**Hand-over after the visit to the kitchen group**

They bake pizzas for delivery in their own kitchens and can't find staff to stand at the deck ovens. They want a floor-mounted six-axis industrial robot arm with a belt conveyor on its flange, which takes a pizza from the infeed and runs it into the oven. With similar customers we expect 1,500 a year. They run the arms themselves and pay for every repair, so a fitter must be able to change cables on site. Mid-priced: sound, without luxury.

- Flange load 20 kg, conveyor included, centred up to 100 mm ahead of the flange and 80 mm to the side. Reach 1.65 m from the main axis to the wrist.
- Pizzas to 350 mm and 1.5 kg. The conveyor's front 200 mm must enter an oven mouth 60 mm high and 550 mm wide, and return to its place within 1 mm.
- Kitchens differ: every bearing round the pedestal must be reachable, a full turn in all. Fitters must be able to limit the swing. Half a turn, empty, within 2 s.
- At most 310 kg complete. The base, sockets included, within 800 × 600 mm.
- Flour and hosing: IP67. Supply 400 V three-phase, 3.4 kW on average.

Given interfaces: the pedestal has three M16 threads at 120° on a 240 mm radius, one in front, with 25 mm locating holes round the other two. The flange follows ISO 9409-1-40-4-M6, for later tools. Our existing control cabinet connects by a 32-pole size 16 B plug and a 12-pole M23 plug; the cell feeds the conveyor 24 V by an M12 power connector.

We have a general machine-building shop with machining, sheet metal, welding, painting and assembly, and the usual foundries, gear works, moulders, and drive and electronics suppliers.

The designer's answer:

**What hangs on the wrist**

The flange load comes first, because every axis behind it carries it. Axis 5 lies 85 mm behind the flange. A load of 20 kg centred 100 mm ahead gives 20 × 9.81 × 0.185 = 36 N m there. At 80 mm to the side it gives axis 6 about 16 N m. When axis 6 turns that offset square to axis 5, the lever there grows to √(185² + 80²) = 202 mm and the moment to 40 N m.

The conveyor itself should weigh about 8 kg, centred some 150 mm ahead of the flange. That is 18 N m on axis 5. A 1.5 kg pizza just leaving the nose adds 8 N m, so loading an oven needs about 27 N m.

**Where the motors go**

I build a serial arm: 700 mm from shoulder to elbow, then 795 mm forward and 115 mm up to the wrist. The shoulder stands 150 mm ahead of the main axis. Stretched out, that reaches 150 + 700 + √(795² + 115²) = 1,653 mm.

A parallel linkage would bring the elbow motor down to the shoulder, but it adds pivots that the customer must maintain, and it locks where its bars line up. With a motor in the elbow, axis 3 has 255° of travel. A spring balancer would relieve the shoulder, but the torque below shows that it isn't needed.

The three wrist motors could sit at the wrist. They weigh 2.3 kg each, so 7 kg at 0.8 m would add 55 N m to axis 3, and their cables would have to twist with the forearm. I put them in the elbow's housing and drive through the forearm: a journal for axis 4, and two shafts, one inside the other, for axes 5 and 6. None of the robot's own cables then crosses axis 4. The price is that the three wrist axes are coupled, which the controller must cancel.

**Torque, axis by axis**

With estimated link masses, the stretched arm and 20 kg load the shoulder with about 1,000 N m. Its cycloidal reducer is rated at 1,200 N m and peaks at 3,000. The motor gives 10 N m through 145:1.

Axis 3 needs about 310 N m and has 410, from 4 N m through 141:1. Axis 4 needs 40 N m and has 70. Axis 5 needs the same 40 N m at worst, and 1 more for the flange and its housing, some 1.2 kg centred 60 mm ahead. The plain strain-wave set that fits the fork gives 39 and would just miss that, so I take the high-torque set of the same size, rated at 51. The controller holds its peak to 98 N m, for which the wrist is laid out. Axis 6 needs 16 N m and has 21. The wrist motors give 1.5 N m through 66:1 to 72:1, so the strain-wave sets limit axes 5 and 6, not the motors.

The main axis has no weight to lift, only inertia to turn. I estimate 270 kg m² at full stretch, with rotor and gears referred to the axis. The peak of 2,450 N m gives 9 rad/s², so 175°/s is reached in 0.34 s, and half a turn takes 180/175 + 0.34 = 1.4 s. With a pizza aboard, its grip on the belt sets the pace.

The forearm's plain tube is 96 mm outside and about 81 inside, with a section modulus of 42,800 mm³. Even the whole 1,020 N m peak of axis 3 would stress it to only 24 MPa, and even untreated A356 yields at about 80, so cast aluminium will do. Its journal turns in two angular-contact bearings with centres 80 mm apart. The same moment loads each with at most 12.8 kN, of some 30 static. The tool flange runs in a crossed roller bearing rated at 10.6 kN static, against an estimated 3.2 kN at axis 5's peak.

**A full turn with cables inside**

A motor on the main axis would force the cables outside, where they would wind round the base. I set it 150 mm behind and drive a hollow reducer through gears of 52 and 98 teeth, 147:1 in all. The looms rise through a tube of 57 mm bore. They hang loose over 475 to 590 mm and take 180° of twist each way; the torsion cables are sold for 450° in 500 mm.

A full turn also defeats a fixed stop. With a 40 mm pin at 170 mm radius and a 30 mm dog, it would cost 35 mm, or 12°, at each end. So the dog slides 37 mm each way in a race behind the drum, and the pin pushes it against a rubber buffer 0.7° past the full turn. Twelve of the fourteen tapped ribs on the base take extra stops where a kitchen needs less swing; the two rearmost stand too close to the race.

The pin's 30 mm shank yields at about 2,000 N m. The drive's peak puts 14.4 kN on it, 75 mm below its seat, or 1,080 N m. A crash at full speed bends it, and it is then replaced. Whether it still stops the arm's 1,260 J must be worked out.

Two extra stops are to come in the box, as fitted ones would block the full turn. They aren't in the model yet. Each is a 25 mm square bar of 42CrMo4, 90 mm long, on two neighbouring ribs. Two M10 × 30 screws hold it, 64 mm apart, with their heads sunk 9 mm. The bar stands 18 mm higher than the pin's lower end, and the pin meets its end face 22.5° from its middle. So the swing can end between 6.5° and 94.5° either way, in steps of 22°. The pin's 14.4 kN puts 7.2 kN on each screw, or 124 MPa of shear; class 12.9 bears some 700. The bars carry no rubber, so the fitter sets the controller's limits 2° short of them.

**Gears that must not rattle**

Backlash ahead of a strain-wave set is divided by 50. Axis 4 has no such set at its output, so its last mesh matters. I put its gearhead in an eccentric sleeve and turn that until the mesh has 0.04 mm of play. At the wheel's 60 mm radius that is 0.7 mrad, or 0.4 mm at the conveyor's nose with the wrist bent square. The gearhead's own 3 arcmin add 0.2 mm.

The spur gears are 16MnCr5, hobbed and case-hardened, with flanks ground at a gear works. Axis 1's mesh runs at 23 m/s. Mitre gears are bought as lapped pairs.

**Castings, sheet and bar**

At 1,500 a year, patterns pay for themselves and welded housings don't. Base, frame and lower arm are sand-cast ductile iron, for stiffness. Elbow housing, forearm and wrist fork are sand-cast A356, because their mass counts at the shoulder. Rear, gear and wrist covers and the motor lids are shallow and leave a metal mould cleanly, so they are gravity die-cast. Metal sheet and plate are laser-cut. Motors, reducers, bearings and seals are bought.

**The conveyor's thin nose**

The motor and the 50 mm drums sit at the rear. At the front the belt turns round a 20 mm roller. Over the front 200 mm the rails are about 45 mm high at most, and the screw heads make the conveyor 466 mm wide. The belt is 421 mm wide, with 423 mm between roller centres, enough for a 350 mm pizza.

**Cables, assembly and service**

Each of the arm's motors has its own screened 600 V cable; brakes and resolvers have cables apart. Power, signal and conveyor lines run outside the arm in four clamps with slit rubber inserts. The looms are finished with their plugs on the bench and drawn in from the base. Grommet and glands are split, so a loom comes out whole, with no gearbox opened.

The connector plate carries 200 mm of spare cable behind it. It is laid down to change the battery that keeps the turn counts. Six buttons release the brakes one by one.

Assembly starts with the base, then the frame with its reducers, motors and lower arm. The elbow with forearm and outer shaft is built on a bench, and so is the wrist with the inner shaft. Looms, covers, oil and the conveyor follow.

**Check against the hand-over note**

- Flange load of 20 kg at the stated offsets: met. In its worst pose axis 5 needs 41 N m with the wrist's own weight and is rated at 51; the other axes hold. Farther out the load must be smaller: at the belt's middle, 12 kg plus the conveyor would ask about 60 N m, which is too much.
- Reach: met, 1,653 mm.
- Pizza size and mass: met, with a belt 421 mm wide for 350, and 27 N m of 51 on axis 5.
- Oven mouth: met, 45 × 466 mm. About 20 mm of height remain above the belt for the pizza. The nose's PTFE-lined bushes bear about 280 °C; how hot the oven makes them is still to be calculated.
- Return within 1 mm: to be tested. Axis 4's play can take 0.6 mm of it, and the other axes' lost motion must first be added. No encoder sits at the outputs, so wear there goes unseen.
- Full turn: met, ±180°. Swing limits: open until the two stops are drawn; their sizes give 6.5° to 94.5° either way in steps of 22°.
- Half a turn in 2 s: 1.4 s calculated, to be tested.
- Mass: not shown yet. The budget is 280 kg of 310, and the conveyor's 8 kg is an estimate; the pieces must be summed and the arm weighed.
- Base: met, about 707 × 510 mm over feet and sockets.
- IP67: to be tested. Every cover has a gasket or sealant, but the bought motors, the lamp and two of the sockets carry no stated rating, and the conveyor's motor may need a shield. Their makers must confirm IP67, or each gets a sealed cover.
- 400 V: met. Average of 3.4 kW: to be tested on the real cycle; the six motors' ratings add up to 8.1 kW.
- Pedestal, flange and plugs: met, with three M16 bolts on 240 mm radius, two 25 mm sleeves, four M6 on a 40 mm circle, and sockets of 32, 12 and 4 poles.
- Cables changed on site: to be tested. The looms come out whole, but their ties inside the base must be reached by hand through a rear opening only 55 mm high. If a fitter can't, it must grow. The battery is easy to reach.
- Price: not costed; suppliers' quotes are needed first.

Two weak spots remain. The shoulder's rubber buffer, a wearing part, sees some 25 MPa at peak torque, several times what rubber bears for long. That stays open: buffer and lugs need larger contact faces before release. Tool flange, clamp and flexspline are reamed together, so they are replaced as a set, along with the circular spline and wave generator that the maker matched to that flexspline.

design.py (build123d, millimetres) builds the pieces and their assembly, and ends with product, the parts list, where each made piece names the folder of its shop programs. Its other words: bodies: what moves as one, the first standing still; joins: how the copies of a body hold; joints: a tree, each at 0 in the pose drawn; stops: copies that meet at the end of a range; couples: gears, screws, belts and cables; order: each copy with the way it comes from, and how far; show: about six seconds of the product at work; stands: false if it is held, hung or bolted down; mounted: what a wall, door or bench holds; yearly: how many are made in a year; spec: the ratings, loads, sizes and flows of such a product; drives: what moves each axis; tools: tool points with their payload; harnesses: wires and cables with their ends, holds and runs, cut to length; tolerances: datums, sizes and fits that matter, by piece. Part 1 of 5:

FILE: design.py
"""Six-axis industrial arm, 20 kg at 1.65 m, with a belt conveyor for pizzas on its flange."""
import math
from bisect import bisect
from collections import namedtuple
from functools import cache
from itertools import accumulate

from build123d import *


# ---------------------------------------------------------------- skeleton
PEDESTAL = 22  # the feet stand on the user's pedestal plate, into which the foot bolts reach this far
SHOULDER = (150, 445)
LOWER_ARM, ELBOW_RISE, FOREARM, FLANGE = 700, 115, 795, 85
RANGES = {1: (-180, 180), 2: (-95, 155), 3: (-180, 75), 4: (-400, 400), 5: (-120, 120), 6: (-400, 400)}
POSE = {1: 67, 2: 7, 3: 10, 4: -55, 5: -28, 6: 51.5}

# Each link's pieces are built in its frame: x forward, y to the left, z up when all axes stand at zero.
FRAME = Pos(0, 0, PEDESTAL)
BASE = FRAME * Rot(0, 0, -POSE[1])
ARM = FRAME * Pos(SHOULDER[0], 0, SHOULDER[1]) * Rot(0, POSE[2], 0)
ELBOW = ARM * Pos(0, 0, LOWER_ARM) * Rot(0, POSE[3], 0)
WRIST = ELBOW * Pos(FOREARM, 0, ELBOW_RISE) * Rot(POSE[4], 0, 0)
TILT = WRIST * Rot(0, POSE[5], 0)
TOOL = TILT * Pos(FLANGE, 0, 0) * Rot(POSE[6], 0, 0)

# ---------------------------------------------------------------- shop standards
DRAFT, STOCK, LEAD_IN = 1.5, 3, 0.8
SLIP, BEARING_FIT = 0.04, 0.01  # a pilot's clearance and a ground bearing seat's interference (m5), both on the shaft
OVER_DOWEL = 6.02  # stock oversize reamer, for the piece that slips over two pressed dowels
TIGHT = 0.02  # a bore is this much under a bought pin or shaft that is pressed in
GASKET, GASKET_GAP = 1, 0.8  # a cover's gasket, free and squeezed
BAND, BAND_GAP, BAND_WIDTH, BAND_EYE = 2, 1.6, 6, 3.5  # a band gasket, free and squeezed, its width, and its web round a screw
PITCH = {3: 0.5, 4: 0.7, 5: 0.8, 6: 1, 8: 1.25, 10: 1.5, 12: 1.75, 16: 1.5, 20: 1.5, 25: 1.5, 32: 1.5}  # from M16 on they are fine: plugs and glands
CLEARANCE = {3: 3.4, 4: 4.5, 5: 5.5, 6: 6.6, 8: 9, 10: 11, 12: 13.5, 16: 18.5}
HEAD = {3: (5.5, 2.5), 4: (7, 3), 5: (8.5, 4), 6: (10, 5), 8: (13, 6), 10: (16, 8), 12: (18, 10)}  # ISO 4762: head, key
SUNK_HEAD = 2.24  # ISO 10642, in diameters
SEALING_RING = 1.5  # DIN 7603, under each oil plug's collar
SHIM, CIRCLIP = 0.3, 1.2  # shims are chosen at assembly, from 0.1 to 0.6
MIDDLE = [(0, 0)]


# ---------------------------------------------------------------- features
def polar(radius, angles, centre=(0, 0)):
    return [(centre[0] + radius * math.cos(math.radians(a)), centre[1] + radius * math.sin(math.radians(a))) for a in angles]


def bolt_circle(diameter, count, first=0, centre=(0, 0)):
    return polar(diameter / 2, [first + 360 * k / count for k in range(count)], centre)


def oblong(u0, u1, v0, v1, radius=0):
    return [(u0, v0, radius), (u1, v0, radius), (u1, v1, radius), (u0, v1, radius)]


def sign(side):
    return -1 if side[0] == "-" else 1


def point(side, level, spot=(0, 0)):
    """The point at that level on an axis; spot gives the other two coordinates in the order x, y, z."""
    xyz = list(spot[:2])
    xyz.insert("XYZ".index(side[-1]), level)
    return Vector(*xyz)


def seat(side, level=0, spot=(0, 0)):
    """A place whose z points to that side."""
    return Location(Plane(point(side, level, spot), x_dir=point(side, 0, (1, 0)), z_dir=point(side, sign(side))))


def across(axis, level):
    return {"X": Plane.YZ.offset(level), "Y": Plane.XZ.offset(-level), "Z": Plane.XY.offset(level)}[axis[-1]]


def outline(corners, plane=Plane.XY):
    """A face through corners (u, v) or (u, v, corner radius)."""
    with BuildSketch() as sketch:
        with BuildLine():
            Polyline(*[c[:2] for c in corners], close=True)
        make_face()
        for corner in corners:
            if corner[2:] and corner[2]:
                fillet(sketch.vertices().sort_by_distance((*corner[:2], 0))[0], corner[2])
    return plane * sketch.sketch.face()


def turned(profile, place=Location(), mode=Mode.ADD):
    """Revolves corners (diameter, height) or (diameter, height, radius) about the z of place."""
    with BuildPart() as part:
        revolve(outline([(c[0] / 2, *c[1:]) for c in profile], Plane.XZ), Axis.Z)
    add(place * part.part, mode=mode)


def ring(outer, inner, z0, z1, edge=0):
    """The profile of a ring or disc with chamfered edges."""
    outside = [(outer - 2 * edge, z0), (outer, z0 + edge), (outer, z1 - edge), (outer - 2 * edge, z1)] if edge else [(outer, z0), (outer, z1)]
    inside = [(inner + 2 * edge, z1), (inner, z1 - edge), (inner, z0 + edge), (inner + 2 * edge, z0)] if edge and inner else [(inner, z1), (inner, z0)]
    return outside + inside


def prism(corners, axis, start, end, mode=Mode.ADD):
    extrude(outline(corners, across(axis, start)), abs(end - start), dir=point(axis, end - start).normalized(), mode=mode)


def drafted(corners, axis, start, end, edge=0, draft=DRAFT):
    """A solid that narrows from the parting at start to its end, whose edge is rounded."""
    face = outline(corners, across(axis, start))
    face = face if face.normal_at().dot(point(axis, end - start)) > 0 else -face
    with BuildPart() as part:
        extrude(face, abs(end - start), taper=draft)
        if edge:
            fillet(part.faces().sort_by(Axis((0, 0, 0), face.normal_at()))[-1].edges(), edge)
    return part.part


def boss(side, start, end, spots, diameter, edge=2, draft=2, mode=Mode.ADD):
    """Round cast bosses; diameter holds at their end."""
    height = abs(end - start)
    for spot in spots:
        turned([(0, 0), (diameter + 2 * height * math.tan(math.radians(draft)), 0), (diameter, height, edge), (0, height)], seat(side, start, spot), mode)


# A machined feature, cut from that side. "face": a round face at level, cleared depth high. "rim": the same within the outline in spots, by a cutter of d.
# "bore" and "ream" (fits, with a lead-in), "pocket", "drill", "sink" and "tap" go depth down from level. "side": a flat left by a cutter's flank as its centre runs between two spots.
# "back": a seat that looks away from the tool, left by a T-cutter between two spots. "groove": a circlip's groove, d across.
# cored: the opening that is there before, a rim's width, a countersink, the stock on a side, or a T-cutter's neck.
Cut = namedtuple("Cut", "kind side level spots d depth cored", defaults=[0])


def tap_drill_depth(cut):
    return cut.depth + 3 * PITCH[cut.d]


def zero_mark(side, level, spot):
    """A drilled dot. It lines up with its fellow across the joint when the axis stands at zero, which tells the motor's turn."""
    return Cut("drill", side, level + sign(side), [spot], 3, 2.5)


def plug_seat(side, level, spots, stock, depth):
    return [Cut("face", side, level, spots, 24, stock), Cut("tap", side, level, spots, 16, depth)]


def located_bearing(side, mouth, shoulder, spots):
    """The seat of a bearing 6000 between a shoulder and a shimmed circlip DIN 472 26 x 1.2."""
    return [Cut("bore", side, mouth, spots, 26, abs(mouth - shoulder)), Cut("groove", side, shoulder + sign(side) * (8 + SHIM + CIRCLIP), spots, 27.2, CIRCLIP + 0.1)]


def machine(*cuts):
    tools = []
    for cut in cuts:
        if cut.kind == "rim":
            tools.append(Solid.extrude(outline(cut.spots, across(cut.side, cut.level)), point(cut.side, sign(cut.side) * cut.depth)))
            continue
        if cut.kind == "back":
            (u0, v), (u1, _) = cut.spots
            swept = outline(oblong(u0 - cut.d / 2, u1 + cut.d / 2, v - cut.d / 2, v + cut.d / 2, cut.d / 2 - 0.01), across(cut.side, cut.level))
            tools.append(Solid.extrude(swept, point(cut.side, -sign(cut.side) * cut.depth)))
            continue
        if cut.kind == "side":
            (u0, v), (u1, _) = cut.spots
            swept = outline([(u0, v - cut.d / 2), (u1 + cut.d / 2, v - cut.d / 2, cut.d / 2), (u1 + cut.d / 2, v + cut.d), (u0, v + cut.d)], across(cut.side, cut.level))
            tools.append(Solid.extrude(swept, point(cut.side, sign(cut.side) * cut.depth)))
            continue
        wall = [(cut.d, 0), (cut.d, cut.depth if cut.kind == "face" else -cut.depth)]
        if cut.kind == "tap":
            wall += [(cut.d - PITCH[cut.d], -cut.depth), (cut.d - PITCH[cut.d], -tap_drill_depth(cut))]
        elif cut.kind == "drill" and cut.cored:
            wall.append((cut.cored, -cut.depth - 0.3 * (cut.d - cut.cored)))
        elif cut.kind == "sink":
            wall[:1] = [(cut.cored, 0), (cut.d, (cut.d - cut.cored) / 2)]
        elif cut.kind in ("bore", "ream") and cut.d > 8:
            wall[:1] = [(cut.d + 2 * LEAD_IN, 0), (cut.d, -LEAD_IN)]
        hole = Solid.revolve(outline([(d / 2, z) for d, z in [(0, 0), *wall, (0, wall[-1][1])]], Plane.XZ), 360, Axis.Z)
        tools += [seat(cut.side, cut.level, spot) * hole for spot in cut.spots]
    add(tools, mode=Mode.SUBTRACT)


def section(x, y0, y1, high, power):
    """A cast section across x, parted at z = 0; power 2 is an ellipse, 6 nearly square."""
    y, half, edges = (y0 + y1) / 2, (y1 - y0) / 2, []
    lean = math.tan(math.radians(DRAFT)) * high
    for top in (high, -high):
        turns = [k * math.pi / 400 for k in range(401)]
        rise = [abs(math.sin(t)) ** (2 / power) if 0 < k < 400 else 0 for k, t in enumerate(turns)]
        fine = [(x, y + (half - lean * r) * math.copysign(abs(math.cos(t)) ** (2 / power), math.cos(t)), top * r) for t, r in zip(turns, rise)]
        run = [0, *accumulate(math.dist(a, b) for a, b in zip(fine, fine[1:]))]
        spots = [(bisect(run, s := run[-1] * k / 12) - 1, s) for k in range(1, 12)]
        points = [fine[0], *([a + (b - a) * (s - run[i]) / (run[i + 1] - run[i]) for a, b in zip(fine[i], fine[i + 1])] for i, s in spots), fine[-1]]
        ways = [Vector(0, -lean, way * top).normalized() * (run[-1] / 12) for way in (1, -1)]
        edges.append(Edge.make_spline([Vector(*p) for p in points], ways, parameters=list(range(13)), scale=False))
    return Wire(edges)


def flowing(rows, count=18):
    """A smooth solid along x through rows (x, y0, y1, half height, power), lofted at even steps on curves that never overshoot them."""
    steps = [math.hypot(b[0] - a[0], max(abs(v - u) for u, v in zip(a[1:4], b[1:4]))) for a, b in zip(rows, rows[1:])]
    rates = [[(v - u) / h for u, v in zip(a, b)] for a, b, h in zip(rows, rows[1:], steps)]
    slopes = [rates[0], *([2 * p * q / (p + q) if p * q > 0 else 0 for p, q in zip(a, b)] for a, b in zip(rates, rates[1:])), rates[-1]]
    wires = []
    for i in range(count):
        s, k = i * sum(steps) / (count - 1), 0
        while k < len(steps) - 1 and s > steps[k]:
            s, k = s - steps[k], k + 1
        t, h = s / steps[k], steps[k]
        wires.append(section(*[(1 + 2 * t) * (1 - t) ** 2 * a + t * (1 - t) ** 2 * h * p + t * t * (3 - 2 * t) * b + t * t * (t - 1) * h * q
                               for a, b, p, q in zip(rows[k], rows[k + 1], slopes[k], slopes[k + 1])]))
    return Solid.make_loft(wires)


def casting(blank, cores, cuts):
    with BuildPart() as part:
        add(blank, clean=False)
        for core in cores:
            add(core, mode=Mode.SUBTRACT, clean=False)
        machine(*cuts)
    return part.part


# ---------------------------------------------------------------- drive sizes
# Cycloidal reducers, measured from the output face toward the motor
Reducer = namedtuple("Reducer", "outside circle screw screws pilot flange seat length carrier hollow ratio")
REDUCER = {1: Reducer(250, 232, 8, 16, 204, 22, 40, 68, 180, 67, 78),
           2: Reducer(222, 202, 8, 18, 186, 18, 38, 72, 174, 27, 145),
           3: Reducer(166, 152, 6, 16, 136, 26, 40, 66, 116, 21, 141)}
FACE_1, FACE_2, FACE_3 = 150, -138, -118  # the reducers' output faces
SEAT_1, SEAT_2, SEAT_3 = FACE_1 + REDUCER[1].seat, FACE_2 + REDUCER[2].seat, FACE_3 + REDUCER[3].seat
SPIGOT = {1: 100, 2: 60, 3: 50}  # each carrier's pilot, 4 long
OUTPUT_SCREWS = {1: (12, bolt_circle(140, 12, 15)),
                 2: (10, polar(78, [-90 + 16 * k for k in range(-6, 7)] + [74, 90, 106])),
                 3: (8, polar(45, [0, 19, 38, 57, 123, 142, 161, 180, 251, 270, 289]))}
CASE_SCREWS = {n: bolt_circle(r.circle, r.screws) for n, r in REDUCER.items()}

Motor = namedtuple("Motor", "side length flange pilot circle screw shaft shaft_length")
MAIN_MOTOR = Motor(130, 208, 14, 110, 165, 8, 24, 40)
ELBOW_MOTOR = Motor(100, 165, 12, 95, 115, 6, 19, 32)
WRIST_MOTOR = Motor(76, 125, 10, 60, 85, 5, 14, 30)
MOTOR_1, MOTOR_1_SEAT, MOTOR_2_SEAT, MOTOR_3_SEAT = (-150, 0), 328, 0, -14


def motor_screws(motor, centre=(0, 0)):
    return bolt_circle(motor.circle, 4, 45, centre)


CLAMP_MOUNTS = [(-26, -27), (-26, 27)]  # a cable clamp's screws, along and across the cables


def clamp_screws(centre, heading):
    c, s = math.cos(math.radians(heading)), math.sin(math.radians(heading))
    return about(centre, [(u * c - v * s, u * s + v * c) for u, v in CLAMP_MOUNTS])


def about(centre, spots):
    return [(centre[0] + u, centre[1] + v) for u, v in spots]


def scallops(spots, shift, headings):
    """The centres of a cover's screw pockets, which open toward its edge."""
    return [polar(shift, [heading], spot)[0] for spot, heading in zip(spots, headings)]


# ---------------------------------------------------------------- base
SOLE, FOOT, DECK, RIB_TOP, BASE_BACK = 8, 45, 128, 156, -285
FOOT_ANGLES = (0, 120, 240)
FEET = polar(240, FOOT_ANGLES)
RIB_ANGLES = [way * (18 + 22 * k) for way in (1, -1) for k in range(7)]
BOTTOM_SEAT, BOTTOM_SCREWS = 13, bolt_circle(306, 18, 10)  # 53 apart, so that the cover presses its gasket all round
TUBE_SCREWS = bolt_circle(84, 4, 45)
BOX_SCREWS = [(y, z) for y in (-140, 140) for z in (45, 100, 155)]
MEASURING_BOARD, MEASURING_BOARD_AT, MEASURING_BOARD_HOLES = (130, 80), (44, 144), [(x, y) for x in (-60, 60) for y in (-35, 35)]
BATTERY_AT, BATTERY_SCREWS = (-59, 133), [(0, -24), (0, 24)]  # pack and screws lie behind the box's window
EARTH = (-106, 128)
BASE_TIES = {"power": 160, "signal": 142, "tool": 128}  # the bearings from which the looms run to the cable tube
BASE_MOUNTS, BASE_MOUNT_SEAT, BASE_POST = polar(100, BASE_TIES.values()), DECK + 2, 60
OIL_WAY, OIL_WAY_LEVEL, BASE_PLUG, BASE_PLUG_SEAT = (80, 0), 135, (0, 132), 181  # the drain of axis 1, through the carrier and the deck
# Axis 1's stop slides in a race behind the drum, so that the frame makes its full turn; it meets a rubber buffer 0.7 degrees beyond either end
STOP_RACE, STOP_FLOOR, STOP_LAND, STOP_TRAVEL = -165, 141, 153, 37
STOP_THICK, STOP_FOOT, STOP_DOG, STOP_TOP, STOP_STEP, STOP_BUFFER = 25, 60, 30, STOP_FLOOR + 35, 5, 14
RACE_END = STOP_FOOT / 2 + STOP_TRAVEL + STOP_BUFFER
RACE = oblong(STOP_RACE - STOP_THICK / 2 - 0.4, STOP_RACE + STOP_THICK / 2 + 0.4, -RACE_END, RACE_END, 7)
KEEPER, KEEPER_SCREWS = 8, [(STOP_RACE + 20, y) for y in (-50, -20, 0, 20, 50)] + [(STOP_RACE - 19.5, y) for y in (-20, 0, 20)]
KEEPER_OUTLINE = [(-135, -58, 9), (-135, 58, 9), (-153, 81, 9), (-176, 81, 9), (-193.5, 27, 9), (-193.5, -27, 9), (-176, -81, 9), (-153, -81, 9)]
BASE_CUTS = [
    Cut("face", "+Z", FACE_1, MIDDLE, 214, 8, 56),
    Cut("bore", "+Z", FACE_1, MIDDLE, SPIGOT[1], 4.5, 56),
    Cut("bore", "+Z", FACE_1 - 4.5, MIDDLE, 65, 24, 56),
    Cut("drill", "+Z", FACE_1, OUTPUT_SCREWS[1][1], CLEARANCE[12], 30),
    Cut("face", "+Z", FOOT, FEET, 38, 4),
    Cut("drill", "+Z", FOOT, FEET, CLEARANCE[16], 40),
    Cut("face", "-Z", 0, FEET, 64, 4),
    Cut("bore", "-Z", 0, FEET[1:], 25, 12),
    Cut("pocket", "-Z", 0, FEET[:1], 25, 12),
    Cut("face", "-Z", BOTTOM_SEAT, MIDDLE, 326, 6, 270),
    Cut("tap", "-Z", BOTTOM_SEAT, BOTTOM_SCREWS, 6, 12),
    Cut("face", "-Z", DECK, MIDDLE, 176, 4, 56),
    Cut("tap", "-Z", DECK, TUBE_SCREWS, 5, 11.5),
    Cut("rim", "-X", BASE_BACK, oblong(-175, 175, -5, 215, 26), 50, 7, 120),
    Cut("tap", "-X", BASE_BACK, BOX_SCREWS, 6, 13),
    Cut("tap", "-X", BASE_BACK, about(MEASURING_BOARD_AT, MEASURING_BOARD_HOLES) + about(BATTERY_AT, BATTERY_SCREWS), 3, 6),
    Cut("tap", "-X", BASE_BACK, [EARTH], 5, 8.5),
    Cut("face", "-Z", BASE_MOUNT_SEAT, BASE_MOUNTS, 16, 2),
    Cut("tap", "-Z", BASE_MOUNT_SEAT, BASE_MOUNTS, 4, 8),
    Cut("drill", "+Z", FACE_1, [OIL_WAY], 8, FACE_1 - OIL_WAY_LEVEL),
    zero_mark("+Z", RIB_TOP, polar(150, RIB_ANGLES[3:4])[0]),
]
RACE_CUTS = [
    Cut("rim", "+Z", STOP_LAND, [(x + math.copysign(1, x - STOP_RACE), y + math.copysign(1, y), r + 1) for x, y, r in KEEPER_OUTLINE], 18, 52, 18),
    Cut("rim", "+Z", STOP_LAND, oblong(STOP_RACE - 15, STOP_RACE + 15, -66, 66, 10), 18, 4, 18),
    Cut("rim", "+Z", STOP_FLOOR, RACE, 14, STOP_LAND - STOP_FLOOR, 14),
    Cut("tap", "+Z", 204, [(x, y) for x in (-268, -228) for y in (-85, 85)], 6, 6),
]
BASE_JIG_HOLES = [Cut("tap", "+X", BASE_PLUG_SEAT + 5, [BASE_PLUG], 16, 16), Cut("drill", "+X", BASE_PLUG_SEAT - 15, [(0, OIL_WAY_LEVEL)], 8, BASE_PLUG_SEAT - 10 - OIL_WAY[0]),
                  Cut("tap", "+Z", STOP_LAND, KEEPER_SCREWS, 6, 14)]
RIB_HOLES = Cut("tap", "+Z", RIB_TOP + 1, polar(168, RIB_ANGLES), 10, 16)  # for extra stops
FOOT_HOLES = Cut("drill", "+Z", FOOT + 2, polar(266, [a + b for a in FOOT_ANGLES for b in (-7, 7)]), 6, 42)  # for locating pins


@cache
def base_blank():
    with BuildPart() as recess:
        prism([(182, -30, 12), (290, -62), (290, 62), (182, 30, 12)], "Z", FOOT, 210)
        draft(recess.faces().filter_by(Plane.XY, reverse=True), Plane.XY.offset(170), -4)
    with BuildPart() as foot:
        add(drafted([(150, -62), (274, -44, 12), (274, 44, 12), (150, 62)], "Z", SOLE, 140, draft=2))
        prism([(196, 141), (250, FOOT + 2), (300, FOOT + 2), (300, 141)], "Y", -70, 70, Mode.SUBTRACT)
    with BuildPart() as back:
        add(drafted([(BASE_BACK - 6, -166, 6), (-120, -166), (-120, 166), (BASE_BACK - 6, 166, 6)], "Z", SOLE, 203, draft=1.1))
        prism([(-200, 0), (200, 0), (200, 128), (128, 202, 12), (-128, 202, 12), (-200, 128)], "X", -300, -100, Mode.INTERSECT)
        turned([(0, 100), (380, 100), (404, 210), (0, 210)], mode=Mode.SUBTRACT)
    with BuildPart() as part:
        turned([(0, SOLE), (428, SOLE), (420, 124, 10), (384, 142, 10), (232, 150), (212, FACE_1 + STOCK), (0, FACE_1 + STOCK)])
        add(back.part)
        add([Rot(0, 0, a) * foot.part for a in FOOT_ANGLES])
        add([Rot(0, 0, a) * Pos(0, 0, 2) * recess.part for a in FOOT_ANGLES], mode=Mode.SUBTRACT)
        rib = drafted(oblong(110, 184, -11, 11, 5), "Z", 135, RIB_TOP, 2, draft=3)
        add([Rot(0, 0, a) * rib for a in RIB_ANGLES])
        add(drafted([(-200, -96, 12), (-156, -96, 12), (-135, -62, 12), (-135, 62, 12), (-156, 96, 12), (-200, 96, 12)], "Z", 135, RIB_TOP - 0.5, 2, draft=3))
        boss("-Z", SOLE, -STOCK, FEET, 58, 0, 5)
    return part.part


@cache
def base_core():
    with BuildPart() as part:
        turned([(0, -30), (276, -30), (282, SOLE), (282, 24), (404, 24, 10), (400, 112, 10), (360, DECK + 1, 10), (174, DECK + 1), (168, DECK - STOCK),
                (58, DECK - STOCK), (55, 185), (0, 185)])
        with BuildPart(mode=Mode.PRIVATE) as back:
            prism([(-152, 24, 12), (152, 24, 12), (150, 160, 12), (122, 190, 12), (-122, 190, 12), (-150, 160, 12)], "X", BASE_BACK + 22, -110)
            turned([(0, 116), (416, 116, 10), (430, 200), (0, 200)], mode=Mode.SUBTRACT)
        add(back.part)
        for angle in FOOT_ANGLES:
            add(Rot(0, 0, angle) * drafted([(164, -42, 14), (260, -74), (260, 74), (164, 42, 14)], "Z", 200, 20), mode=Mode.SUBTRACT)
        prism(oblong(-112, 112, 45, 180, 16), "X", BASE_BACK + 15, -230)
        prism(oblong(-112, 112, 45, 100, 16), "X", BASE_BACK - 20, -230)
        boss("+Z", 20, 33, BOTTOM_SCREWS, 19, mode=Mode.SUBTRACT)
        # a rib carries the oil way all along, from the pad under the carrier's screws to the plug
        prism([(OIL_WAY[0], DECK + 2), (OIL_WAY[0], DECK - STOCK), (90, DECK - STOCK), (100, 122), (150, 118), (170, 118), (170, DECK + 2)], "Y", -12, 12, Mode.SUBTRACT)
    return part.part


def make_base():
    return casting(base_blank(), [base_core()], [RIB_HOLES, FOOT_HOLES, *BASE_CUTS, *RACE_CUTS, *BASE_JIG_HOLES])


STOP_BAR = (STOP_RACE - STOP_THICK / 2, STOP_RACE + STOP_THICK / 2, -STOP_FOOT / 2, STOP_FOOT / 2)
STOP_SHOULDER, STOP_DOG_OUTLINE = STOP_LAND - 0.4, oblong(STOP_BAR[0] + STOP_STEP, STOP_BAR[1] - STOP_STEP, -STOP_DOG / 2, STOP_DOG / 2)


def make_stop_block():
    with BuildPart() as part:
        prism(oblong(*STOP_BAR), "Z", STOP_FLOOR, STOP_SHOULDER)
        prism(STOP_DOG_OUTLINE, "Z", STOP_SHOULDER, STOP_TOP)
    return part.part


BOX_BACK = -398
BOX_FLANGE = [(-152, 26, 10), (152, 26, 10), (152, 168, 10), (122, 198, 10), (-122, 198, 10), (-152, 168, 10)]
BOX_MOUTH, BOX_WINDOW = oblong(-119, 119, 39, 189, 13), oblong(-96, 96, 62, 166, 10)
PLATE_SCREWS = [(y, z) for y in (-104, -52, 0, 52, 104) for z in (54, 174)] + [(-104, 114), (104, 114)]
PLATE_BOSS, PLATE_BOSS_END = 13, BOX_BACK + 19  # bosses behind the window's wall keep the plate screws' holes blind
BOX_CUTS = [
    Cut("rim", "+X", BASE_BACK, oblong(-165, 165, 10, 212, 26), 50, 4, 60),
    Cut("drill", "+X", BASE_BACK, BOX_SCREWS, CLEARANCE[6], 12),
    Cut("rim", "-X", BOX_BACK, oblong(-135, 135, 25, 203, 26), 50, 4, 48),
    Cut("face", "-X", BASE_BACK - 8, BOX_SCREWS, 12, 3),
    Cut("tap", "-X", BOX_BACK, PLATE_SCREWS, 5, 12),
]


def connector_box_blank():
    with BuildPart() as part:
        add(drafted(BOX_FLANGE, "X", BASE_BACK + STOCK, BASE_BACK - 9, 2, draft=3))
        add(drafted(oblong(-124, 124, 34, 194, 18), "X", BASE_BACK, BOX_BACK - STOCK, 6))
    return part.part


def connector_box_core():
    with BuildPart() as part:
        add(drafted(BOX_MOUTH, "X", BASE_BACK + STOCK, BOX_BACK + 9, 5))
        add(drafted(BOX_MOUTH, "X", BASE_BACK + STOCK, BASE_BACK + 30, draft=4))
        add(drafted(BOX_WINDOW, "X", BOX_BACK + 10, BOX_BACK - 25, draft=3))
        boss("+X", BOX_BACK + 8, PLATE_BOSS_END, PLATE_SCREWS, PLATE_BOSS, mode=Mode.SUBTRACT)
    return part.part


def make_connector_box():
    return casting(connector_box_blank(), [connector_box_core()], BOX_CUTS)


# ---------------------------------------------------------------- turning frame
FRAME_SIDE, DUCT_TOP, EYE = -72, 462, -30
DUCT_SCREWS = polar(42, (90, 180))
STOP_PIN, STOP_PIN_SEAT, STOP_PIN_END, STOP_BOSS = (170, 0), 245, 163, 30
STOP_SHANK, STOP_SOCKET, STOP_SCREW = 30, 50, [(0, 275)]
STOP_RADIUS_2, STOP_LUGS = 152, (-116, 176)  # the lugs' angles from upright
FRAME_CLAMP, FRAME_CLAMP_SEAT = ((27, 250), 25), -149
DUCT_CLAMP, DUCT_CLAMP_SEAT, SPACER = ((-20, 392), -125), 60, 18  # it stands on spacers, which give the cables room to bend
FRAME_PLUGS, DRAIN_PLUG = [(84, 236)], [(-16, 250)]
BLANKING_SCREW, BLANKING_SEAT = [(-46, 214)], 123  # it keeps a spare thread clean
FRAME_MOUNTS, FRAME_MOUNT_SEAT = [(-179, 0), (-161, 0), (-198, 0)], 260  # power, signal and tool
FILL_PLUGS, FILL_SEAT = [(16, 76), (-26, 76)], 322
EAR_ANGLES, EAR_LEVEL = (222, 246), 262  # two ears over the harness, for its ties
FRAME_CUTS = [
    Cut("face", "-Z", SEAT_1, MIDDLE, 276, 8, 190),
    Cut("bore", "-Z", SEAT_1, MIDDLE, REDUCER[1].pilot, 34, 196),
    Cut("tap", "-Z", SEAT_1, CASE_SCREWS[1], 8, 20),
    Cut("face", "-Z", 298, MIDDLE, 122, 4, 90),
    Cut("bore", "-Z", 298, MIDDLE, 100, 10, 66),
    Cut("pocket", "-Z", 308, MIDDLE, 94, 1, 66),
    Cut("bore", "-Z", 309, MIDDLE, 85, 9, 66),
    Cut("face", "-Z", STOP_PIN_SEAT, [STOP_PIN], 44, 5),
    Cut("bore", "-Z", STOP_PIN_SEAT, [STOP_PIN], STOP_SHANK, STOP_SOCKET),
    Cut("face", "-Z", FRAME_MOUNT_SEAT, FRAME_MOUNTS, 27, 3),
    Cut("rim", "+Z", MOTOR_1_SEAT, oblong(-240, -76, -95, 95, 26), 50, 4, 70),
    Cut("bore", "+Z", MOTOR_1_SEAT, [MOTOR_1], MAIN_MOTOR.pilot, 18, 102),
    Cut("tap", "+Z", MOTOR_1_SEAT, motor_screws(MAIN_MOTOR, MOTOR_1), 8, 19),
    Cut("side", "+Y", -14, [(x, DUCT_TOP + 10) for x in (-74, 11)], 20, 76, 2.5),
    Cut("side", "+Y", 60, [(x, FILL_SEAT + 10) for x in (-56, 34)], 20, 34, 3),
    Cut("face", "-Y", SEAT_2, [SHOULDER], 230, 4, 160),
    Cut("face", "-Y", SEAT_2, [SHOULDER], 250, 13, 230),
    Cut("bore", "-Y", SEAT_2, [SHOULDER], REDUCER[2].pilot, 36, 176),
    Cut("tap", "-Y", SEAT_2, about(SHOULDER, CASE_SCREWS[2]), 8, 18),
    Cut("face", "-Y", FRAME_CLAMP_SEAT, clamp_screws(*FRAME_CLAMP), 34, 4),
    Cut("tap", "-Y", FRAME_CLAMP_SEAT, clamp_screws(*FRAME_CLAMP), 8, 12),
    Cut("face", "-Y", -108, FRAME_PLUGS, 23, 18),
    Cut("tap", "-Y", -108, FRAME_PLUGS, 16, 26),
    Cut("face", "+Y", MOTOR_2_SEAT, [SHOULDER], 190, 5, 96),
    Cut("bore", "+Y", MOTOR_2_SEAT, [SHOULDER], MAIN_MOTOR.pilot, 8, 100),
    Cut("tap", "+Y", MOTOR_2_SEAT, motor_screws(MAIN_MOTOR, SHOULDER), 8, 19),
    Cut("tap", "+Y", MOTOR_2_SEAT, polar(80, (0, 90, 270), SHOULDER), 16, 34),
    zero_mark("-Y", SEAT_2, polar(115, [0], SHOULDER)[0]),
    zero_mark("+Y", 141, (polar(142, RIB_ANGLES[3:4])[0][0], 212)),
    Cut("face", "+Y", 136, DRAIN_PLUG, 26, 8),
    Cut("tap", "+Y", 136, DRAIN_PLUG, 16, 18),
    Cut("face", "+Y", BLANKING_SEAT, BLANKING_SCREW, 14, 14),
    Cut("tap", "+Y", BLANKING_SEAT, BLANKING_SCREW, 6, 10),
    Cut("face", "+Y", DUCT_CLAMP_SEAT, clamp_screws(*DUCT_CLAMP), 26, 3),
    Cut("tap", "+Y", DUCT_CLAMP_SEAT, clamp_screws(*DUCT_CLAMP), 8, 14),
]
FRAME_JIG_HOLES = [Cut("tap", "+Z", DUCT_TOP, DUCT_SCREWS, 5, 12), Cut("tap", "+Z", FILL_SEAT, FILL_PLUGS, 16, 28), Cut("tap", "-Z", FRAME_MOUNT_SEAT, FRAME_MOUNTS, 4, 7),
                   Cut("sink", "+X", STOP_PIN[0] + STOP_BOSS, STOP_SCREW, CLEARANCE[8], 17, 8 * SUNK_HEAD)]
FIXTURE_HOLES = [(-40, 345), (160, 313), (16, 473)]  # for the screws that hold it on the mill
PEDESTAL_HOLES, EAR_HOLES = [(-208, -37), (-208, 37)], polar(149, EAR_ANGLES)  # the first pair likewise, under motor 1's flange
FRAME_FIXTURE_CUTS = [Cut("drill", "-Y", -112, FIXTURE_HOLES, 8, 92), Cut("drill", "+Y", 58, FIXTURE_HOLES[:2], 9, 92), Cut("drill", "+Z", EAR_LEVEL + 8, EAR_HOLES, 6, 16),
                      Cut("drill", "+Z", MOTOR_1_SEAT + 4, PEDESTAL_HOLES, 15, 12, 8), Cut("drill", "+Z", MOTOR_1_SEAT - 8, PEDESTAL_HOLES, 8, 63)]


@cache
def frame_blank():
    x, z = SHOULDER
    with BuildPart() as drum:
        turned([(0, 180), (250, 180), (252, 192), (284, 204, 6), (284, 274, 30), (226, 309, 40), (60, 323), (0, 323)])
        prism([(-150, 188), (0, 184.5), (150, 188), (150, 330), (-150, 330)], "X", -150, 150, Mode.INTERSECT)
    with BuildPart() as pedestal:
        prism([(-221, 0), (-219, -69, 12), (-60, -69), (-60, 69), (-219, 69, 12)], "Z", 255, 340)
        prism([(-80, 262), (0, 258), (80, 262), (80, MOTOR_1_SEAT + 2), (0, MOTOR_1_SEAT + 4), (-80, MOTOR_1_SEAT + 2)], "X", -230, -81, Mode.INTERSECT)
    with BuildPart() as eye:
        add(drafted([(-32, 420), (-32, 560, 32), (120, 563), (120, 420)], "Y", EYE, EYE - 20, 7, draft=3))
        add(drafted([(-15, 478, 8), (-15, 545, 16), (60, 545, 8)], "Y", EYE - 21, EYE + 1, draft=4), mode=Mode.SUBTRACT)
    with BuildPart() as part:
        add(drafted([(-52, 280), (-52, 432, 50), (72, 540), (x, z), (x, 280)], "Y", EYE, FRAME_SIDE, 16))
        for end in (FRAME_SIDE + 2, 28):
            add(drafted([(20, 280), (20, 430), (x, z), (254, 380), (186, 268, 20), (120, 250)], "Y", 0, end, 8))
        for end in (-46, 56):  # the cable duct
            add(drafted(oblong(-58, 50, 290, DUCT_TOP + 2.5, 14), "Y", 0, end, 8))
        turned([(0, SEAT_2 - STOCK), (238, SEAT_2 - STOCK, 4), (252, 0), (248, 31, 6), (0, 31)], seat("+Y", 0, SHOULDER))
        add([drum.part, eye.part])
        add(pedestal.part)
        add(drafted(oblong(-42, 32, 304, FILL_SEAT + 3, 4), "Y", 50, 91, 3))
        for way in (1, -1):
            add(drafted(oblong(120, STOP_PIN[0] + STOP_BOSS, STOP_PIN_SEAT - 3.5, 330, 9), "Y", 0, way * STOP_BOSS, 6))
        for angle in STOP_LUGS:
            add(Pos(x, 0, z) * Rot(0, angle, 0) * drafted(oblong(-20, 20, 116, STOP_RADIUS_2 + 22, 7), "Y", 0, -112, 3, draft=1.2))
        boss("-Y", -110, FRAME_CLAMP_SEAT - 2, clamp_screws(*FRAME_CLAMP), 26, draft=6)
        boss("+Y", 52, DUCT_CLAMP_SEAT + 2, clamp_screws(*DUCT_CLAMP), 22, 1, 6)
        for angle in EAR_ANGLES:
            with BuildPart(mode=Mode.PRIVATE) as ear:
                (u, v), = polar(146, [angle])
                prism([(u - 16, v + 30), (u - 13, v - 13, 12), (u + 13, v - 13, 12), (u + 16, v + 30)], "Z", EAR_LEVEL - 6, EAR_LEVEL + 6)
                prism([(v + 30, EAR_LEVEL - 5), (v - 14, EAR_LEVEL - 3), (v - 14, EAR_LEVEL + 3), (v + 30, EAR_LEVEL + 5)], "X", u - 20, u + 20, Mode.INTERSECT)
            add(ear.part)
        turned([(0, STOCK), (204, STOCK, 4), (220, 60), (0, 60)], seat("+Y", 0, SHOULDER), Mode.SUBTRACT)
    return part.part


@cache
def frame_cores():
    with BuildPart() as gear_room:
        turned([(0, 170), (197, 170), (197, 222), (256, 222, 6), (256, 268, 20), (214, 298, 8), (120, 298.5), (116, 296), (70, 296), (70, 326), (57, 340),
                (57, DUCT_TOP + 20), (0, DUCT_TOP + 20)])
        boss("+Y", -130, -92, FRAME_PLUGS, 32, mode=Mode.SUBTRACT)
        turned([(0, 273), (114, 273, 3), (114, 312), (104, 312), (104, 345), (0, 345)], Pos(*MOTOR_1))
    with BuildPart() as shoulder:
        turned([(0, -135), (174, -135), (178, -74), (218, -71, 8), (222, -30, 10), (103, -30), (104, 0), (100, 60), (0, 60)], seat("+Y", 0, SHOULDER))
    return [gear_room.part, shoulder.part]


def make_frame():
    return casting(frame_blank(), frame_cores(), [*FRAME_CUTS, *FRAME_JIG_HOLES, *FRAME_FIXTURE_CUTS])


def motor_outline(side, corner, radius=0):
    half = side / 2
    return [(*p, radius) for u, v in ((1, 0), (0, 1), (-1, 0), (0, -1))
            for p in ((u * half + v * (half - corner), v * half - u * (half - corner)), (u * half - v * (half - corner), v * half + u * (half - corner)))]


LID_HEIGHT, LID_SCREWS = 57, bolt_circle(132, 4, 45)
LID_MOUTH = motor_outline(MAIN_MOTOR.side - 10, 37, 8)
LID_THREADS = Cut("tap", "+Z", MAIN_MOTOR.length, LID_SCREWS, 5, 12)
LID_GLANDS, LID_GLAND_SIZES, LID_GLAND_SEAT = [(-17, 28), (19, 28)], (25, 20), 68
LID_CUTS = [
    Cut("face", "-Z", 0, MIDDLE, 164, 4, 100),
    Cut("drill", "-Z", 0, LID_SCREWS, CLEARANCE[5], LID_HEIGHT - 6),
    Cut("face", "+Z", LID_HEIGHT - 7, LID_SCREWS, 10, 8),
    Cut("face", "+Z", LID_HEIGHT - 11, [(-24, -61), (24, -61)], 10, 8),
    Cut("face", "+Y", LID_GLAND_SEAT, LID_GLANDS, 35, 4),
    *[Cut("tap", "+Y", LID_GLAND_SEAT, [spot], size, 14) for spot, size in zip(LID_GLANDS, LID_GLAND_SIZES)],
]


def lid_bevel(wall=0):
    return [(-80, LID_HEIGHT - 30 - 1.5 * wall), (-40, LID_HEIGHT + 10 - 1.5 * wall), (-80, LID_HEIGHT + 10)]


def motor_lid_blank():
    with BuildPart() as part:
        add(drafted(motor_outline(MAIN_MOTOR.side + 1, 22, 8), "Z", -STOCK, LID_HEIGHT, 3))
        add(drafted(oblong(-38, 38, -LID_GLAND_SEAT - 3, LID_GLAND_SEAT + 3, 5), "Z", -STOCK, LID_HEIGHT - 9, 2))
        prism(lid_bevel(), "X", -70, 70, Mode.SUBTRACT)
    return part.part


def motor_lid_room():
    with BuildPart() as part:
        add(drafted(LID_MOUTH, "Z", -STOCK - 1, LID_HEIGHT - 5, 4, draft=2))
        prism(lid_bevel(6), "X", -70, 70, Mode.SUBTRACT)
    return part.part


def make_motor_lid():
    return casting(motor_lid_blank(), [motor_lid_room()], LID_CUTS)


# ---------------------------------------------------------------- lower arm
ARM_PARTING, ARM_INSIDE = -140, -119
HUB_2_SEAT, HUB_3_SEAT = -163, -142
ELBOW_HUB = (0, LOWER_ARM)
# z, half width, y of the crease, half width and y of the outer face
ARM_ROWS = [(-110, 102, -183, 62, -206), (27, 97, -183, 60, -208), (300, 86, -182, 56, -207), (540, 75, -177, 48, -202), (780, 64, -160, 30, -181)]
ARM_BOSSES, ARM_BOSS_SEAT = [(x, z) for x in (-54, 54) for z in (208, 408)], -212
ARM_CLAMPS = [((2, 144), -90), ((15, 571), 45)]  # middle and heading
ARM_PADS = [*ARM_BOSSES, *clamp_screws(*ARM_CLAMPS[0]), *clamp_screws(*ARM_CLAMPS[1])]
STOP_RADIUS_3, STUD, STUD_PILOT, STUD_COLLAR = 116, 24, 10, 3
DAMPERS = polar(STOP_RADIUS_3, (-114, -66), ELBOW_HUB)
BUFFER_SCREW, BUFFER_SEAT, BUFFER_CAP = [(0, STOP_RADIUS_2)], FACE_3 + STUD, 3  # axis 2's buffer is a rubber cap on a cast lug
BUFFER_LUG = [(-18, 131, 5), (18, 131, 5), (34.3, 175, 5), (-34.3, 175, 5)]
BUFFER = [(-26.2, 127, 6), (26.2, 127, 6), (45.4, 179, 6), (-45.4, 179, 6)]
ARM_WINDOWS = [(72, 46, 21, HUB_2_SEAT - 10), (LOWER_ARM - 40, 31, 18, HUB_3_SEAT - 10)]  # z, half axes, floor
ARM_DRAINS = [Cut("drill", side, level, ARM_BOSSES, 6.8, 50) for side, level in (("-Y", ARM_BOSS_SEAT - 2), ("+Y", ARM_INSIDE))]  # through the inner wall too
ARM_CUTS = {
    "shoulder": [
        Cut("face", "+Y", FACE_2, MIDDLE, 214, 4),
        Cut("face", "+Y", FACE_2, MIDDLE, 236, 22, 214),
        Cut("bore", "+Y", FACE_2, MIDDLE, SPIGOT[2], 4.5),
        Cut("drill", "+Y", FACE_2, OUTPUT_SCREWS[2][1], CLEARANCE[10], 28),
        Cut("tap", "+Y", BUFFER_SEAT, BUFFER_SCREW, 8, 16),
        zero_mark("-Y", -176, (93, 0)),
        Cut("face", "-Y", HUB_2_SEAT, OUTPUT_SCREWS[2][1], 18, 6),
        Cut("face", "-Y", ARM_BOSS_SEAT, [p for p in ARM_PADS if p[1] < 300], 32, 3),
        Cut("tap", "-Y", ARM_BOSS_SEAT, [p for p in ARM_PADS if p[1] < 300], 8, 22)],
    "elbow": [
        Cut("face", "+Y", FACE_3, [ELBOW_HUB], 124, 6),
        Cut("bore", "+Y", FACE_3, [ELBOW_HUB], SPIGOT[3], 4.5),
        Cut("drill", "+Y", FACE_3, about(ELBOW_HUB, OUTPUT_SCREWS[3][1]), CLEARANCE[8], 27),
        Cut("face", "+Y", FACE_3, DAMPERS, 32, 4),
        Cut("bore", "+Y", FACE_3, DAMPERS, 20, STUD_PILOT + 0.5),
        Cut("tap", "+Y", FACE_3 - STUD_PILOT - 0.5, DAMPERS, 8, 19),
        Cut("face", "-Y", HUB_3_SEAT, about(ELBOW_HUB, OUTPUT_SCREWS[3][1]), 14, 6),
        zero_mark("-Y", -164, (0, LOWER_ARM + 61.5)),
        Cut("face", "-Y", ARM_BOSS_SEAT, [p for p in ARM_PADS if p[1] > 300], 32, 3),
        Cut("tap", "-Y", ARM_BOSS_SEAT, [p for p in ARM_PADS if p[1] > 300], 8, 30)]}


def arm_beam(wall=0):
    sections = []
    for z, half, crease, flat, outer in ARM_ROWS:
        side = [(half - 2 - wall, ARM_INSIDE - wall, 10), (half - wall, ARM_PARTING), (half - 1.5 - wall, crease + wall / 2, 8), (flat - wall / 4, outer + wall, 20)]
        sections.append(outline(side + [(-c[0], *c[1:]) for c in side[::-1]], across("Z", z)).outer_wire())
    return Solid.make_loft(sections)


def buffer_lug():
    return drafted(BUFFER_LUG, "Y", FACE_3 + 2, BUFFER_SEAT, 2, draft=2)


def buffer_outside():
    return drafted(BUFFER, "Y", FACE_3 + 2, BUFFER_SEAT + BUFFER_CAP, 2, draft=1)


def buffer_hollow():
    with BuildPart() as part:
        add(buffer_lug())
        boss("+Y", BUFFER_SEAT, BUFFER_SEAT + BUFFER_CAP, BUFFER_SCREW, CLEARANCE[8], 0)
    return part.part


def make_buffer():
    with BuildPart() as part:
        add(buffer_outside())
        add(buffer_hollow(), mode=Mode.SUBTRACT)
    return part.part


@cache
def lower_arm_blank():
    with BuildPart() as part:
        add(arm_beam())
        # each end is cut back to a round tongue, which stands in a dished hub
        for centre, way, step, tongue in ((0, -1, 27, 63), (LOWER_ARM, 1, 16, 35)):
            notch = [(130, -step), (tongue, -step, 8), (tongue, tongue, tongue - 1), (-tongue, tongue, tongue - 1), (-tongue, -step, 8), (-130, -step), (-130, -900), (130, -900)]
            with BuildPart(mode=Mode.PRIVATE) as kept:
                for end in (-215, -110):
                    add(drafted([(c[0], centre + way * c[1], *c[2:]) for c in notch], "Y", ARM_PARTING, end, draft=3))
            add(kept.part, mode=Mode.INTERSECT)
        turned([(0, -128), (194, -128), (196, ARM_PARTING), (191, -176, 2), (181, -176, 2), (178, HUB_2_SEAT - 2, 1), (0, HUB_2_SEAT - 2)], seat("+Y"))
        turned([(0, FACE_3 + STOCK), (112, FACE_3 + STOCK), (116, ARM_INSIDE - 1), (135, ARM_INSIDE - 1, 3), (138, ARM_PARTING), (134, -164, 4), (114, -164, 3),
                (110, HUB_3_SEAT - 2, 2), (0, HUB_3_SEAT - 2)], seat("+Y", 0, ELBOW_HUB))
        turned([(0, FACE_2 + STOCK), (228, FACE_2 + STOCK), (232, -110), (0, -110)], seat("+Y"), Mode.SUBTRACT)
        boss("-Y", -186, ARM_BOSS_SEAT - 2, ARM_PADS, 20, 0, 20)
        x, z = DAMPERS[1]
        add(drafted(oblong(-x - 20, x + 20, z - 20, z + 20, 8), "Y", ARM_PARTING, FACE_3 + 2, 2, draft=3))
        add(drafted(oblong(-48, 48, 124, 182, 8), "Y", ARM_PARTING, FACE_3 + 2, 2, draft=3))
        add(buffer_lug())
    return part.part


@cache
def lower_arm_core():
    with BuildPart() as part:
        add(arm_beam(8))
        prism([(-230, 44), (HUB_2_SEAT - 2, 44, 6), (HUB_2_SEAT - 2, 110, 20), (-122, 225), (-122, 520), (HUB_3_SEAT - 2, 570, 20), (HUB_3_SEAT - 2, 677, 4), (-230, 677)],
              "X", -110, 110, Mode.INTERSECT)
        for z, long, short, floor in ARM_WINDOWS:
            for level, grown in ((floor, 1), (-240, -1)):
                with BuildSketch(across("Y", level)):
                    with Locations((0, z)):
                        Ellipse(long + grown, short + grown)
            loft()
        add(drafted(oblong(-24, 24, 410, 486, 14), "Y", ARM_PARTING, -90, draft=2))
    return part.part


def make_lower_arm():
    return casting(lower_arm_blank(), [lower_arm_core()], [*ARM_CUTS["shoulder"], *ARM_CUTS["elbow"], *ARM_DRAINS])


# ---------------------------------------------------------------- elbow housing and its covers
ELBOW_BACK, ELBOW_TOP, ELBOW_LEFT, NOSE = -118, 235, 134, 290
TUBE = (0, ELBOW_RISE)
PLATE_SEAT, PLATE_THICK = 68, 12
OPEN_PLATE_SCREWS = [(-54, 114), (-37, 76), (14, 60), (109, 88), (109, 135)]
SUNK_PLATE_SCREWS, PLATE_COUNTERBORE = [(103, 201), (21.5, 207), (-36.5, 212), (-54, 163), (80, 60)], 5.5  # under the motors' flanges
MOTOR_PLATE_SCREWS, MOTOR_PLATE_DOWELS = OPEN_PLATE_SCREWS + SUNK_PLATE_SCREWS, [(-53, 133), (109, 165)]
PLATE_WAY, PLATE_WAY_CENTRE = 144, (6, 122)  # the plate passes over axis 3's boss
REAR_BEARING, FRONT_BEARING, SEAL_RING_SEAT, CLAMP_GAP = 172, 252, 281, 0.6  # the seal ring bears on the outer rings alone
SEAL_RING_SCREWS = bolt_circle(116, 6, 30)
ELBOW_BOSSES, ELBOW_BOSS_SEAT = [(-80, 195), (-80, 118), (86, 195)], -82
REAR_SCREWS = [(-70, 100), (-64, 218), (30, 228), (122, 218), (126, 100), (30, 43)]
SIDE_SCREWS = [(-106, 210), (58, 212), (66, 90), (80, -40), (-10, -90), (-106, 0), (-107, 125)]
GEAR_SCREWS = [(y, z) for y in (92, 168) for z in (56, 208)]
SIDE_OUTLINE = [(-115, 221, 12), (67, 221, 12), (89, -48, 20), (26, -99, 30), (-40, -99, 26), (-94, -64, 20), (-115, 0, 20)]
GEAR_OUTLINE, REAR_EDGE = oblong(81, 179, 45, 219, 11), (-76, 133, 36, 235, 20)
SIDE_OPENING = [(-98, 202, 14), (50, 202, 14), (58, 45), (72, 25, 14), (72, -42, 22), (18, -82, 20), (-35, -82, 20), (-80, -55, 14), (-98, 5, 14)]
REAR_OPENING, GEAR_OPENING = oblong(-64, 118, 50, 222, 26), oblong(98, 160, 64, 200, 10)
ELBOW_GLANDS, ELBOW_GLAND_SIZES, GLAND_SEAT = [(8, 0), (48, 0)], (32, 25), 136
LAMP, LAMP_SEAT, LAMP_WAY = (143, 24), 238, 222.4
ELBOW_PLUG, AXIS_3_PLUG = [(150, 90)], [(-46, 2)]
ELBOW_OIL_WAYS = [Cut("drill", side, level, AXIS_3_PLUG, 14.5, abs(level) - 62) for side, level in (("+X", 100), ("-X", -89))]
PLATE_SEAT_HOLES = [Cut("tap", "-X", PLATE_SEAT, MOTOR_PLATE_SCREWS, 5, 15), Cut("ream", "-X", PLATE_SEAT, MOTOR_PLATE_DOWELS, 6, 9),
                    Cut("drill", "-X", PLATE_SEAT - 6, [(LAMP[1], LAMP_WAY)], 7, LAMP[0] - PLATE_SEAT + 8)]
MOTOR_3_CUTS = [Cut("face", "+Y", MOTOR_3_SEAT, MIDDLE, 136, 4, 80), Cut("tap", "+Y", MOTOR_3_SEAT, motor_screws(ELBOW_MOTOR), 6, 27)]

ELBOW_CUTS = [
    Cut("face", "-Y", SEAT_3, MIDDLE, 186, 4, 124),
    Cut("bore", "-Y", SEAT_3, MIDDLE, REDUCER[3].pilot, 26, 128),
    Cut("tap", "-Y", SEAT_3, CASE_SCREWS[3], 6, 18),
    Cut("bore", "-Y", -38, MIDDLE, ELBOW_MOTOR.pilot, 28, 86),
    Cut("face", "-Y", ELBOW_BOSS_SEAT, ELBOW_BOSSES, 30, 3),
    Cut("tap", "-Y", ELBOW_BOSS_SEAT, ELBOW_BOSSES, 8, 16),
    Cut("rim", "+Y", ELBOW_LEFT, oblong(-135, 205, -115, 250, 26), 50, 4, 170),
    Cut("tap", "+Y", ELBOW_LEFT, SIDE_SCREWS + GEAR_SCREWS, 5, 19),
    Cut("rim", "-X", ELBOW_BACK, oblong(-95, 150, -10, 250, 26), 50, 6, 70),
    Cut("rim", "-X", PLATE_SEAT, [(-63, 51, 71), (117, 51, 32), (117, 221, 32), (-63, 221, 32)], 63, 4, 63),
    Cut("tap", "-X", ELBOW_BACK, REAR_SCREWS, 5, 13),
    Cut("face", "+X", NOSE, [TUBE], 164, 7, 84),
    Cut("pocket", "+X", NOSE, [TUBE], 130, NOSE - SEAL_RING_SEAT + CLAMP_GAP, 90),
    Cut("bore", "+X", SEAL_RING_SEAT - CLAMP_GAP, [TUBE], 100, SEAL_RING_SEAT - CLAMP_GAP - REAR_BEARING, 90),
    Cut("tap", "+X", SEAL_RING_SEAT - CLAMP_GAP, about(TUBE, SEAL_RING_SCREWS), 5, 12),
    Cut("face", "+X", GLAND_SEAT, ELBOW_GLANDS, 43, 6),
    *[Cut(kind, "+X", GLAND_SEAT, [spot], d, depth) for spot, size in zip(ELBOW_GLANDS, ELBOW_GLAND_SIZES) for kind, d, depth in (("tap", size, 12), ("drill", size - PITCH[size], 34))],
    *plug_seat("+X", 118, AXIS_3_PLUG, 16, 15),  # axis 3 is filled through one and drained through the other, with the forearm upright
    *plug_seat("-X", -107, AXIS_3_PLUG, 12, 15),
    *plug_seat("+X", 184, [(92, 58)], 5, 24),  # the drain of the wrist gears' room
    zero_mark("-Y", SEAT_3, (0, 86.5)),
    zero_mark("-Y", -73, (NOSE - 3.5, ELBOW_RISE)),
    Cut("face", "+Z", LAMP_SEAT, [LAMP], 32, 5),
    Cut("tap", "+Z", LAMP_SEAT, [LAMP], 8, 12),
    Cut("face", "+Z", 230, ELBOW_PLUG, 24, 6),
    Cut("tap", "+Z", 230, ELBOW_PLUG, 16, 28),
]


def nose_diameter(x):
    return 156 - 11 * (x - 200) / (NOSE + 6 - 200)


@cache
def elbow_blank():
    back = ELBOW_BACK - 5
    underside = [(124, -22, 24), (30, -102, 40), (-42, -102, 30), (-98, -66, 24), (back, 25, 24)]
    with BuildPart() as right:
        add(drafted([(-170, ELBOW_TOP + 1), (142, ELBOW_TOP + 1, 26), (164, 50, 30), (100, 20), (-170, 20)], "Y", 0, SEAT_3 + 1, 20))
        prism([(back, 0), (back + 2, -80), (300, -80), (300, 0)], "Z", 0, 300, Mode.INTERSECT)
    with BuildPart() as nose:
        turned([(0, 100), (160, 100), *[(nose_diameter(x), x) for x in (200, NOSE + 6)], (0, NOSE + 6)], seat("+X", 0, TUBE))
        prism([(90, -90), (NOSE + 2.5, -90), (NOSE + 5, 0), (NOSE + 2.5, 90), (90, 90)], "Z", 0, 220, Mode.INTERSECT)
    with BuildPart() as lug:  # the stop for both ends of axis 3
        add(drafted([(*p, 7) for p in polar(101, (58, 17)) + polar(152, (19, 37.5, 56))], "Y", -60, -108, 3, draft=3))
        add(drafted([(*p, 8) for p in polar(108, (47, 28)) + polar(170, (30, 45))], "Y", -109, -82, 3, draft=4), mode=Mode.SUBTRACT)
    with BuildPart() as part:
        add(right.part)
        add(drafted([(back, 80), (138, 80), (138, 34), *underside], "Y", 0, -62, 10))
        add(drafted([(back, ELBOW_TOP + 1, 8), (188, ELBOW_TOP + 1, 20), (188, 36, 20), (138, 34), *underside], "Y", 0, ELBOW_LEFT + STOCK, 3, draft=1.1))
        add(nose.part)
        boss("-Y", 0, SEAT_3 - STOCK, MIDDLE, 180, 3)
        add(lug.part)
        boss("-Y", -70, ELBOW_BOSS_SEAT - 2, ELBOW_BOSSES, 20, 0, 25)
        for end in (-17, 73):
            add(drafted(oblong(90, GLAND_SEAT + 4, -26, 50, 8), "Y", 0, end, 3))
        add(drafted(oblong(LAMP[0] - 20, LAMP[0] + 20, 200, LAMP_SEAT + 3.5, 6), "Y", 0, 44, 3))
    return part.part


@cache
def elbow_core():
    with BuildPart() as motor_room:
        prism([(-100, 200), (PLATE_SEAT - 2, 200), (PLATE_SEAT - 2, 46), (112, 30, 10), (108, -22, 20), (26, -93, 34), (-39, -93, 24), (-88, -60, 18), (-100, 0, 18)],
              "Y", MOTOR_3_SEAT + STOCK, 122)
        prism(oblong(-69, 122, 50, 226, 16), "X", -100, PLATE_SEAT - 2)
        turned([(0, -90), (186, -90), (186, -54, 5), (156, -48, 5), (152, MOTOR_3_SEAT + STOCK), (0, MOTOR_3_SEAT + STOCK)], seat("+Y"), Mode.SUBTRACT)
        turned(ring(PLATE_WAY, 0, -90, PLATE_SEAT - 2), seat("+X", 0, PLATE_WAY_CENTRE))
    with BuildPart() as reducer_room:
        turned([(0, -110), (126, -110), (130, -37.5, 5), (88, -37.5), (88, 0), (0, 0)], seat("+Y"))
        turned(ring(PLATE_WAY + 16, 0, -90, 90), seat("+X", 0, PLATE_WAY_CENTRE), Mode.SUBTRACT)
    with BuildSketch(across("X", PLATE_SEAT - 5)) as window:  # it passes the wheels, the pinions and the gearhead, and leaves a land for screws all round
        add(outline([TUBE, *[WRIST_MOTORS[n] for n in (6, 4, 5)]]))
        for centre, radius in ((TUBE, 47), (WRIST_MOTORS[4], 39), (WRIST_MOTORS[5], 31), (WRIST_MOTORS[6], 28)):
            with Locations(centre):
                Circle(radius)
    with BuildPart() as part:
        add(motor_room.part)
        extrude(window.sketch, 40, dir=(1, 0, 0))
        prism(REAR_OPENING, "X", -140, -96)
        prism(SIDE_OPENING, "Y", 115, 150)
        prism([(26, 62, 20), (103, 62, 25), (103, 216, 25), (-51, 214, 28), (-51, 152, 25), (-19, 102, 10), (18, 102, 8)], "X", PLATE_SEAT + 22, 128)
        prism([(-10, 50, 30), (122, 50, 30), (122, 212, 30), (14, 212, 20), (14, 160), (-10, 140)], "X", 97, 164)
        prism(GEAR_OPENING, "Y", 112, 150)
        turned([(0, 97), (134, 97, 4), (134, 162, 4), (92, 162), (92, NOSE + 20), (0, NOSE + 20)], seat("+X", 0, TUBE))
        add(reducer_room.part)
    return part.part


def make_elbow_housing():
    return casting(elbow_blank(), [elbow_core()], ELBOW_CUTS + MOTOR_3_CUTS + PLATE_SEAT_HOLES + ELBOW_OIL_WAYS)


def shell_loft(axis, levels):
    return Solid.make_loft([outline(corners, across(axis, level)).outer_wire() for level, corners in levels], ruled=True)


REAR_COVER_CUTS = [
    Cut("rim", "+X", ELBOW_BACK, oblong(-92, 150, 20, 250, 26), 50, 4, 50),
    Cut("drill", "+X", ELBOW_BACK, REAR_SCREWS, CLEARANCE[5], 12),
    Cut("face", "-X", ELBOW_BACK - 10, scallops(REAR_SCREWS, 3, (180, 135, 90, 45, 0, 270)), 22, 40),
]


def rear_cover_shape(wall=0):
    rows = [(ELBOW_BACK + STOCK + bool(wall), *REAR_EDGE), (ELBOW_BACK - 12 + wall / 2, -75, 132, 37, 234, 20),
            (ELBOW_BACK - 34 + wall, -50, 116, 44, 222, 18), (ELBOW_BACK - 48 + wall, -26, 96, 66, 200, 16)]
    return shell_loft("X", [(x, oblong(y0 + wall, y1 - wall, z0 + wall, z1 - wall, r + 3 * wall)) for x, y0, y1, z0, z1, r in rows])


def rear_cover_room():
    with BuildPart() as part:
        add(rear_cover_shape(5))
        boss("+X", ELBOW_BACK - 50, ELBOW_BACK + 6, REAR_SCREWS, 25, 0, mode=Mode.SUBTRACT)
    return part.part


def make_rear_cover():
    return casting(rear_cover_shape(), [rear_cover_room()], REAR_COVER_CUTS)


SIDE_COVER_CUTS = [
    Cut("rim", "-Y", ELBOW_LEFT, oblong(-130, 105, -112, 236, 26), 50, 4, 85),
    Cut("drill", "-Y", ELBOW_LEFT, SIDE_SCREWS, CLEARANCE[5], 12),
    Cut("face", "+Y", ELBOW_LEFT + 10, SIDE_SCREWS, 12, 12),
]


def side_cover_blank():
    with BuildPart() as part:
        add(drafted(SIDE_OUTLINE, "Y", ELBOW_LEFT - STOCK, ELBOW_LEFT + 14, 4, draft=3))
        add(drafted([(-90, 70, 18), (62, 70, 18), (70, -42, 22), (18, -80, 22), (-35, -80, 22), (-78, -52, 18)], "Y", ELBOW_LEFT, ELBOW_LEFT + 60, 10, draft=4))
    return part.part


def side_cover_room():
    with BuildPart() as part:
        add(drafted([(-98, 202, 14), (50, 202, 14), (70, -42, 22), (18, -80, 22), (-35, -80, 22), (-80, -54, 18), (-98, 5, 14)], "Y", ELBOW_LEFT - 4, ELBOW_LEFT + 9, 3, draft=3))
        add(drafted([(-84.5, 65, 13), (57.5, 65, 13), (65, -39.5, 17), (16.5, -75, 17), (-33.5, -75, 17), (-73, -49, 13)], "Y", ELBOW_LEFT, ELBOW_LEFT + 56, 6, draft=4))
    return part.part


def make_side_cover():
    return casting(side_cover_blank(), [side_cover_room()], SIDE_COVER_CUTS)
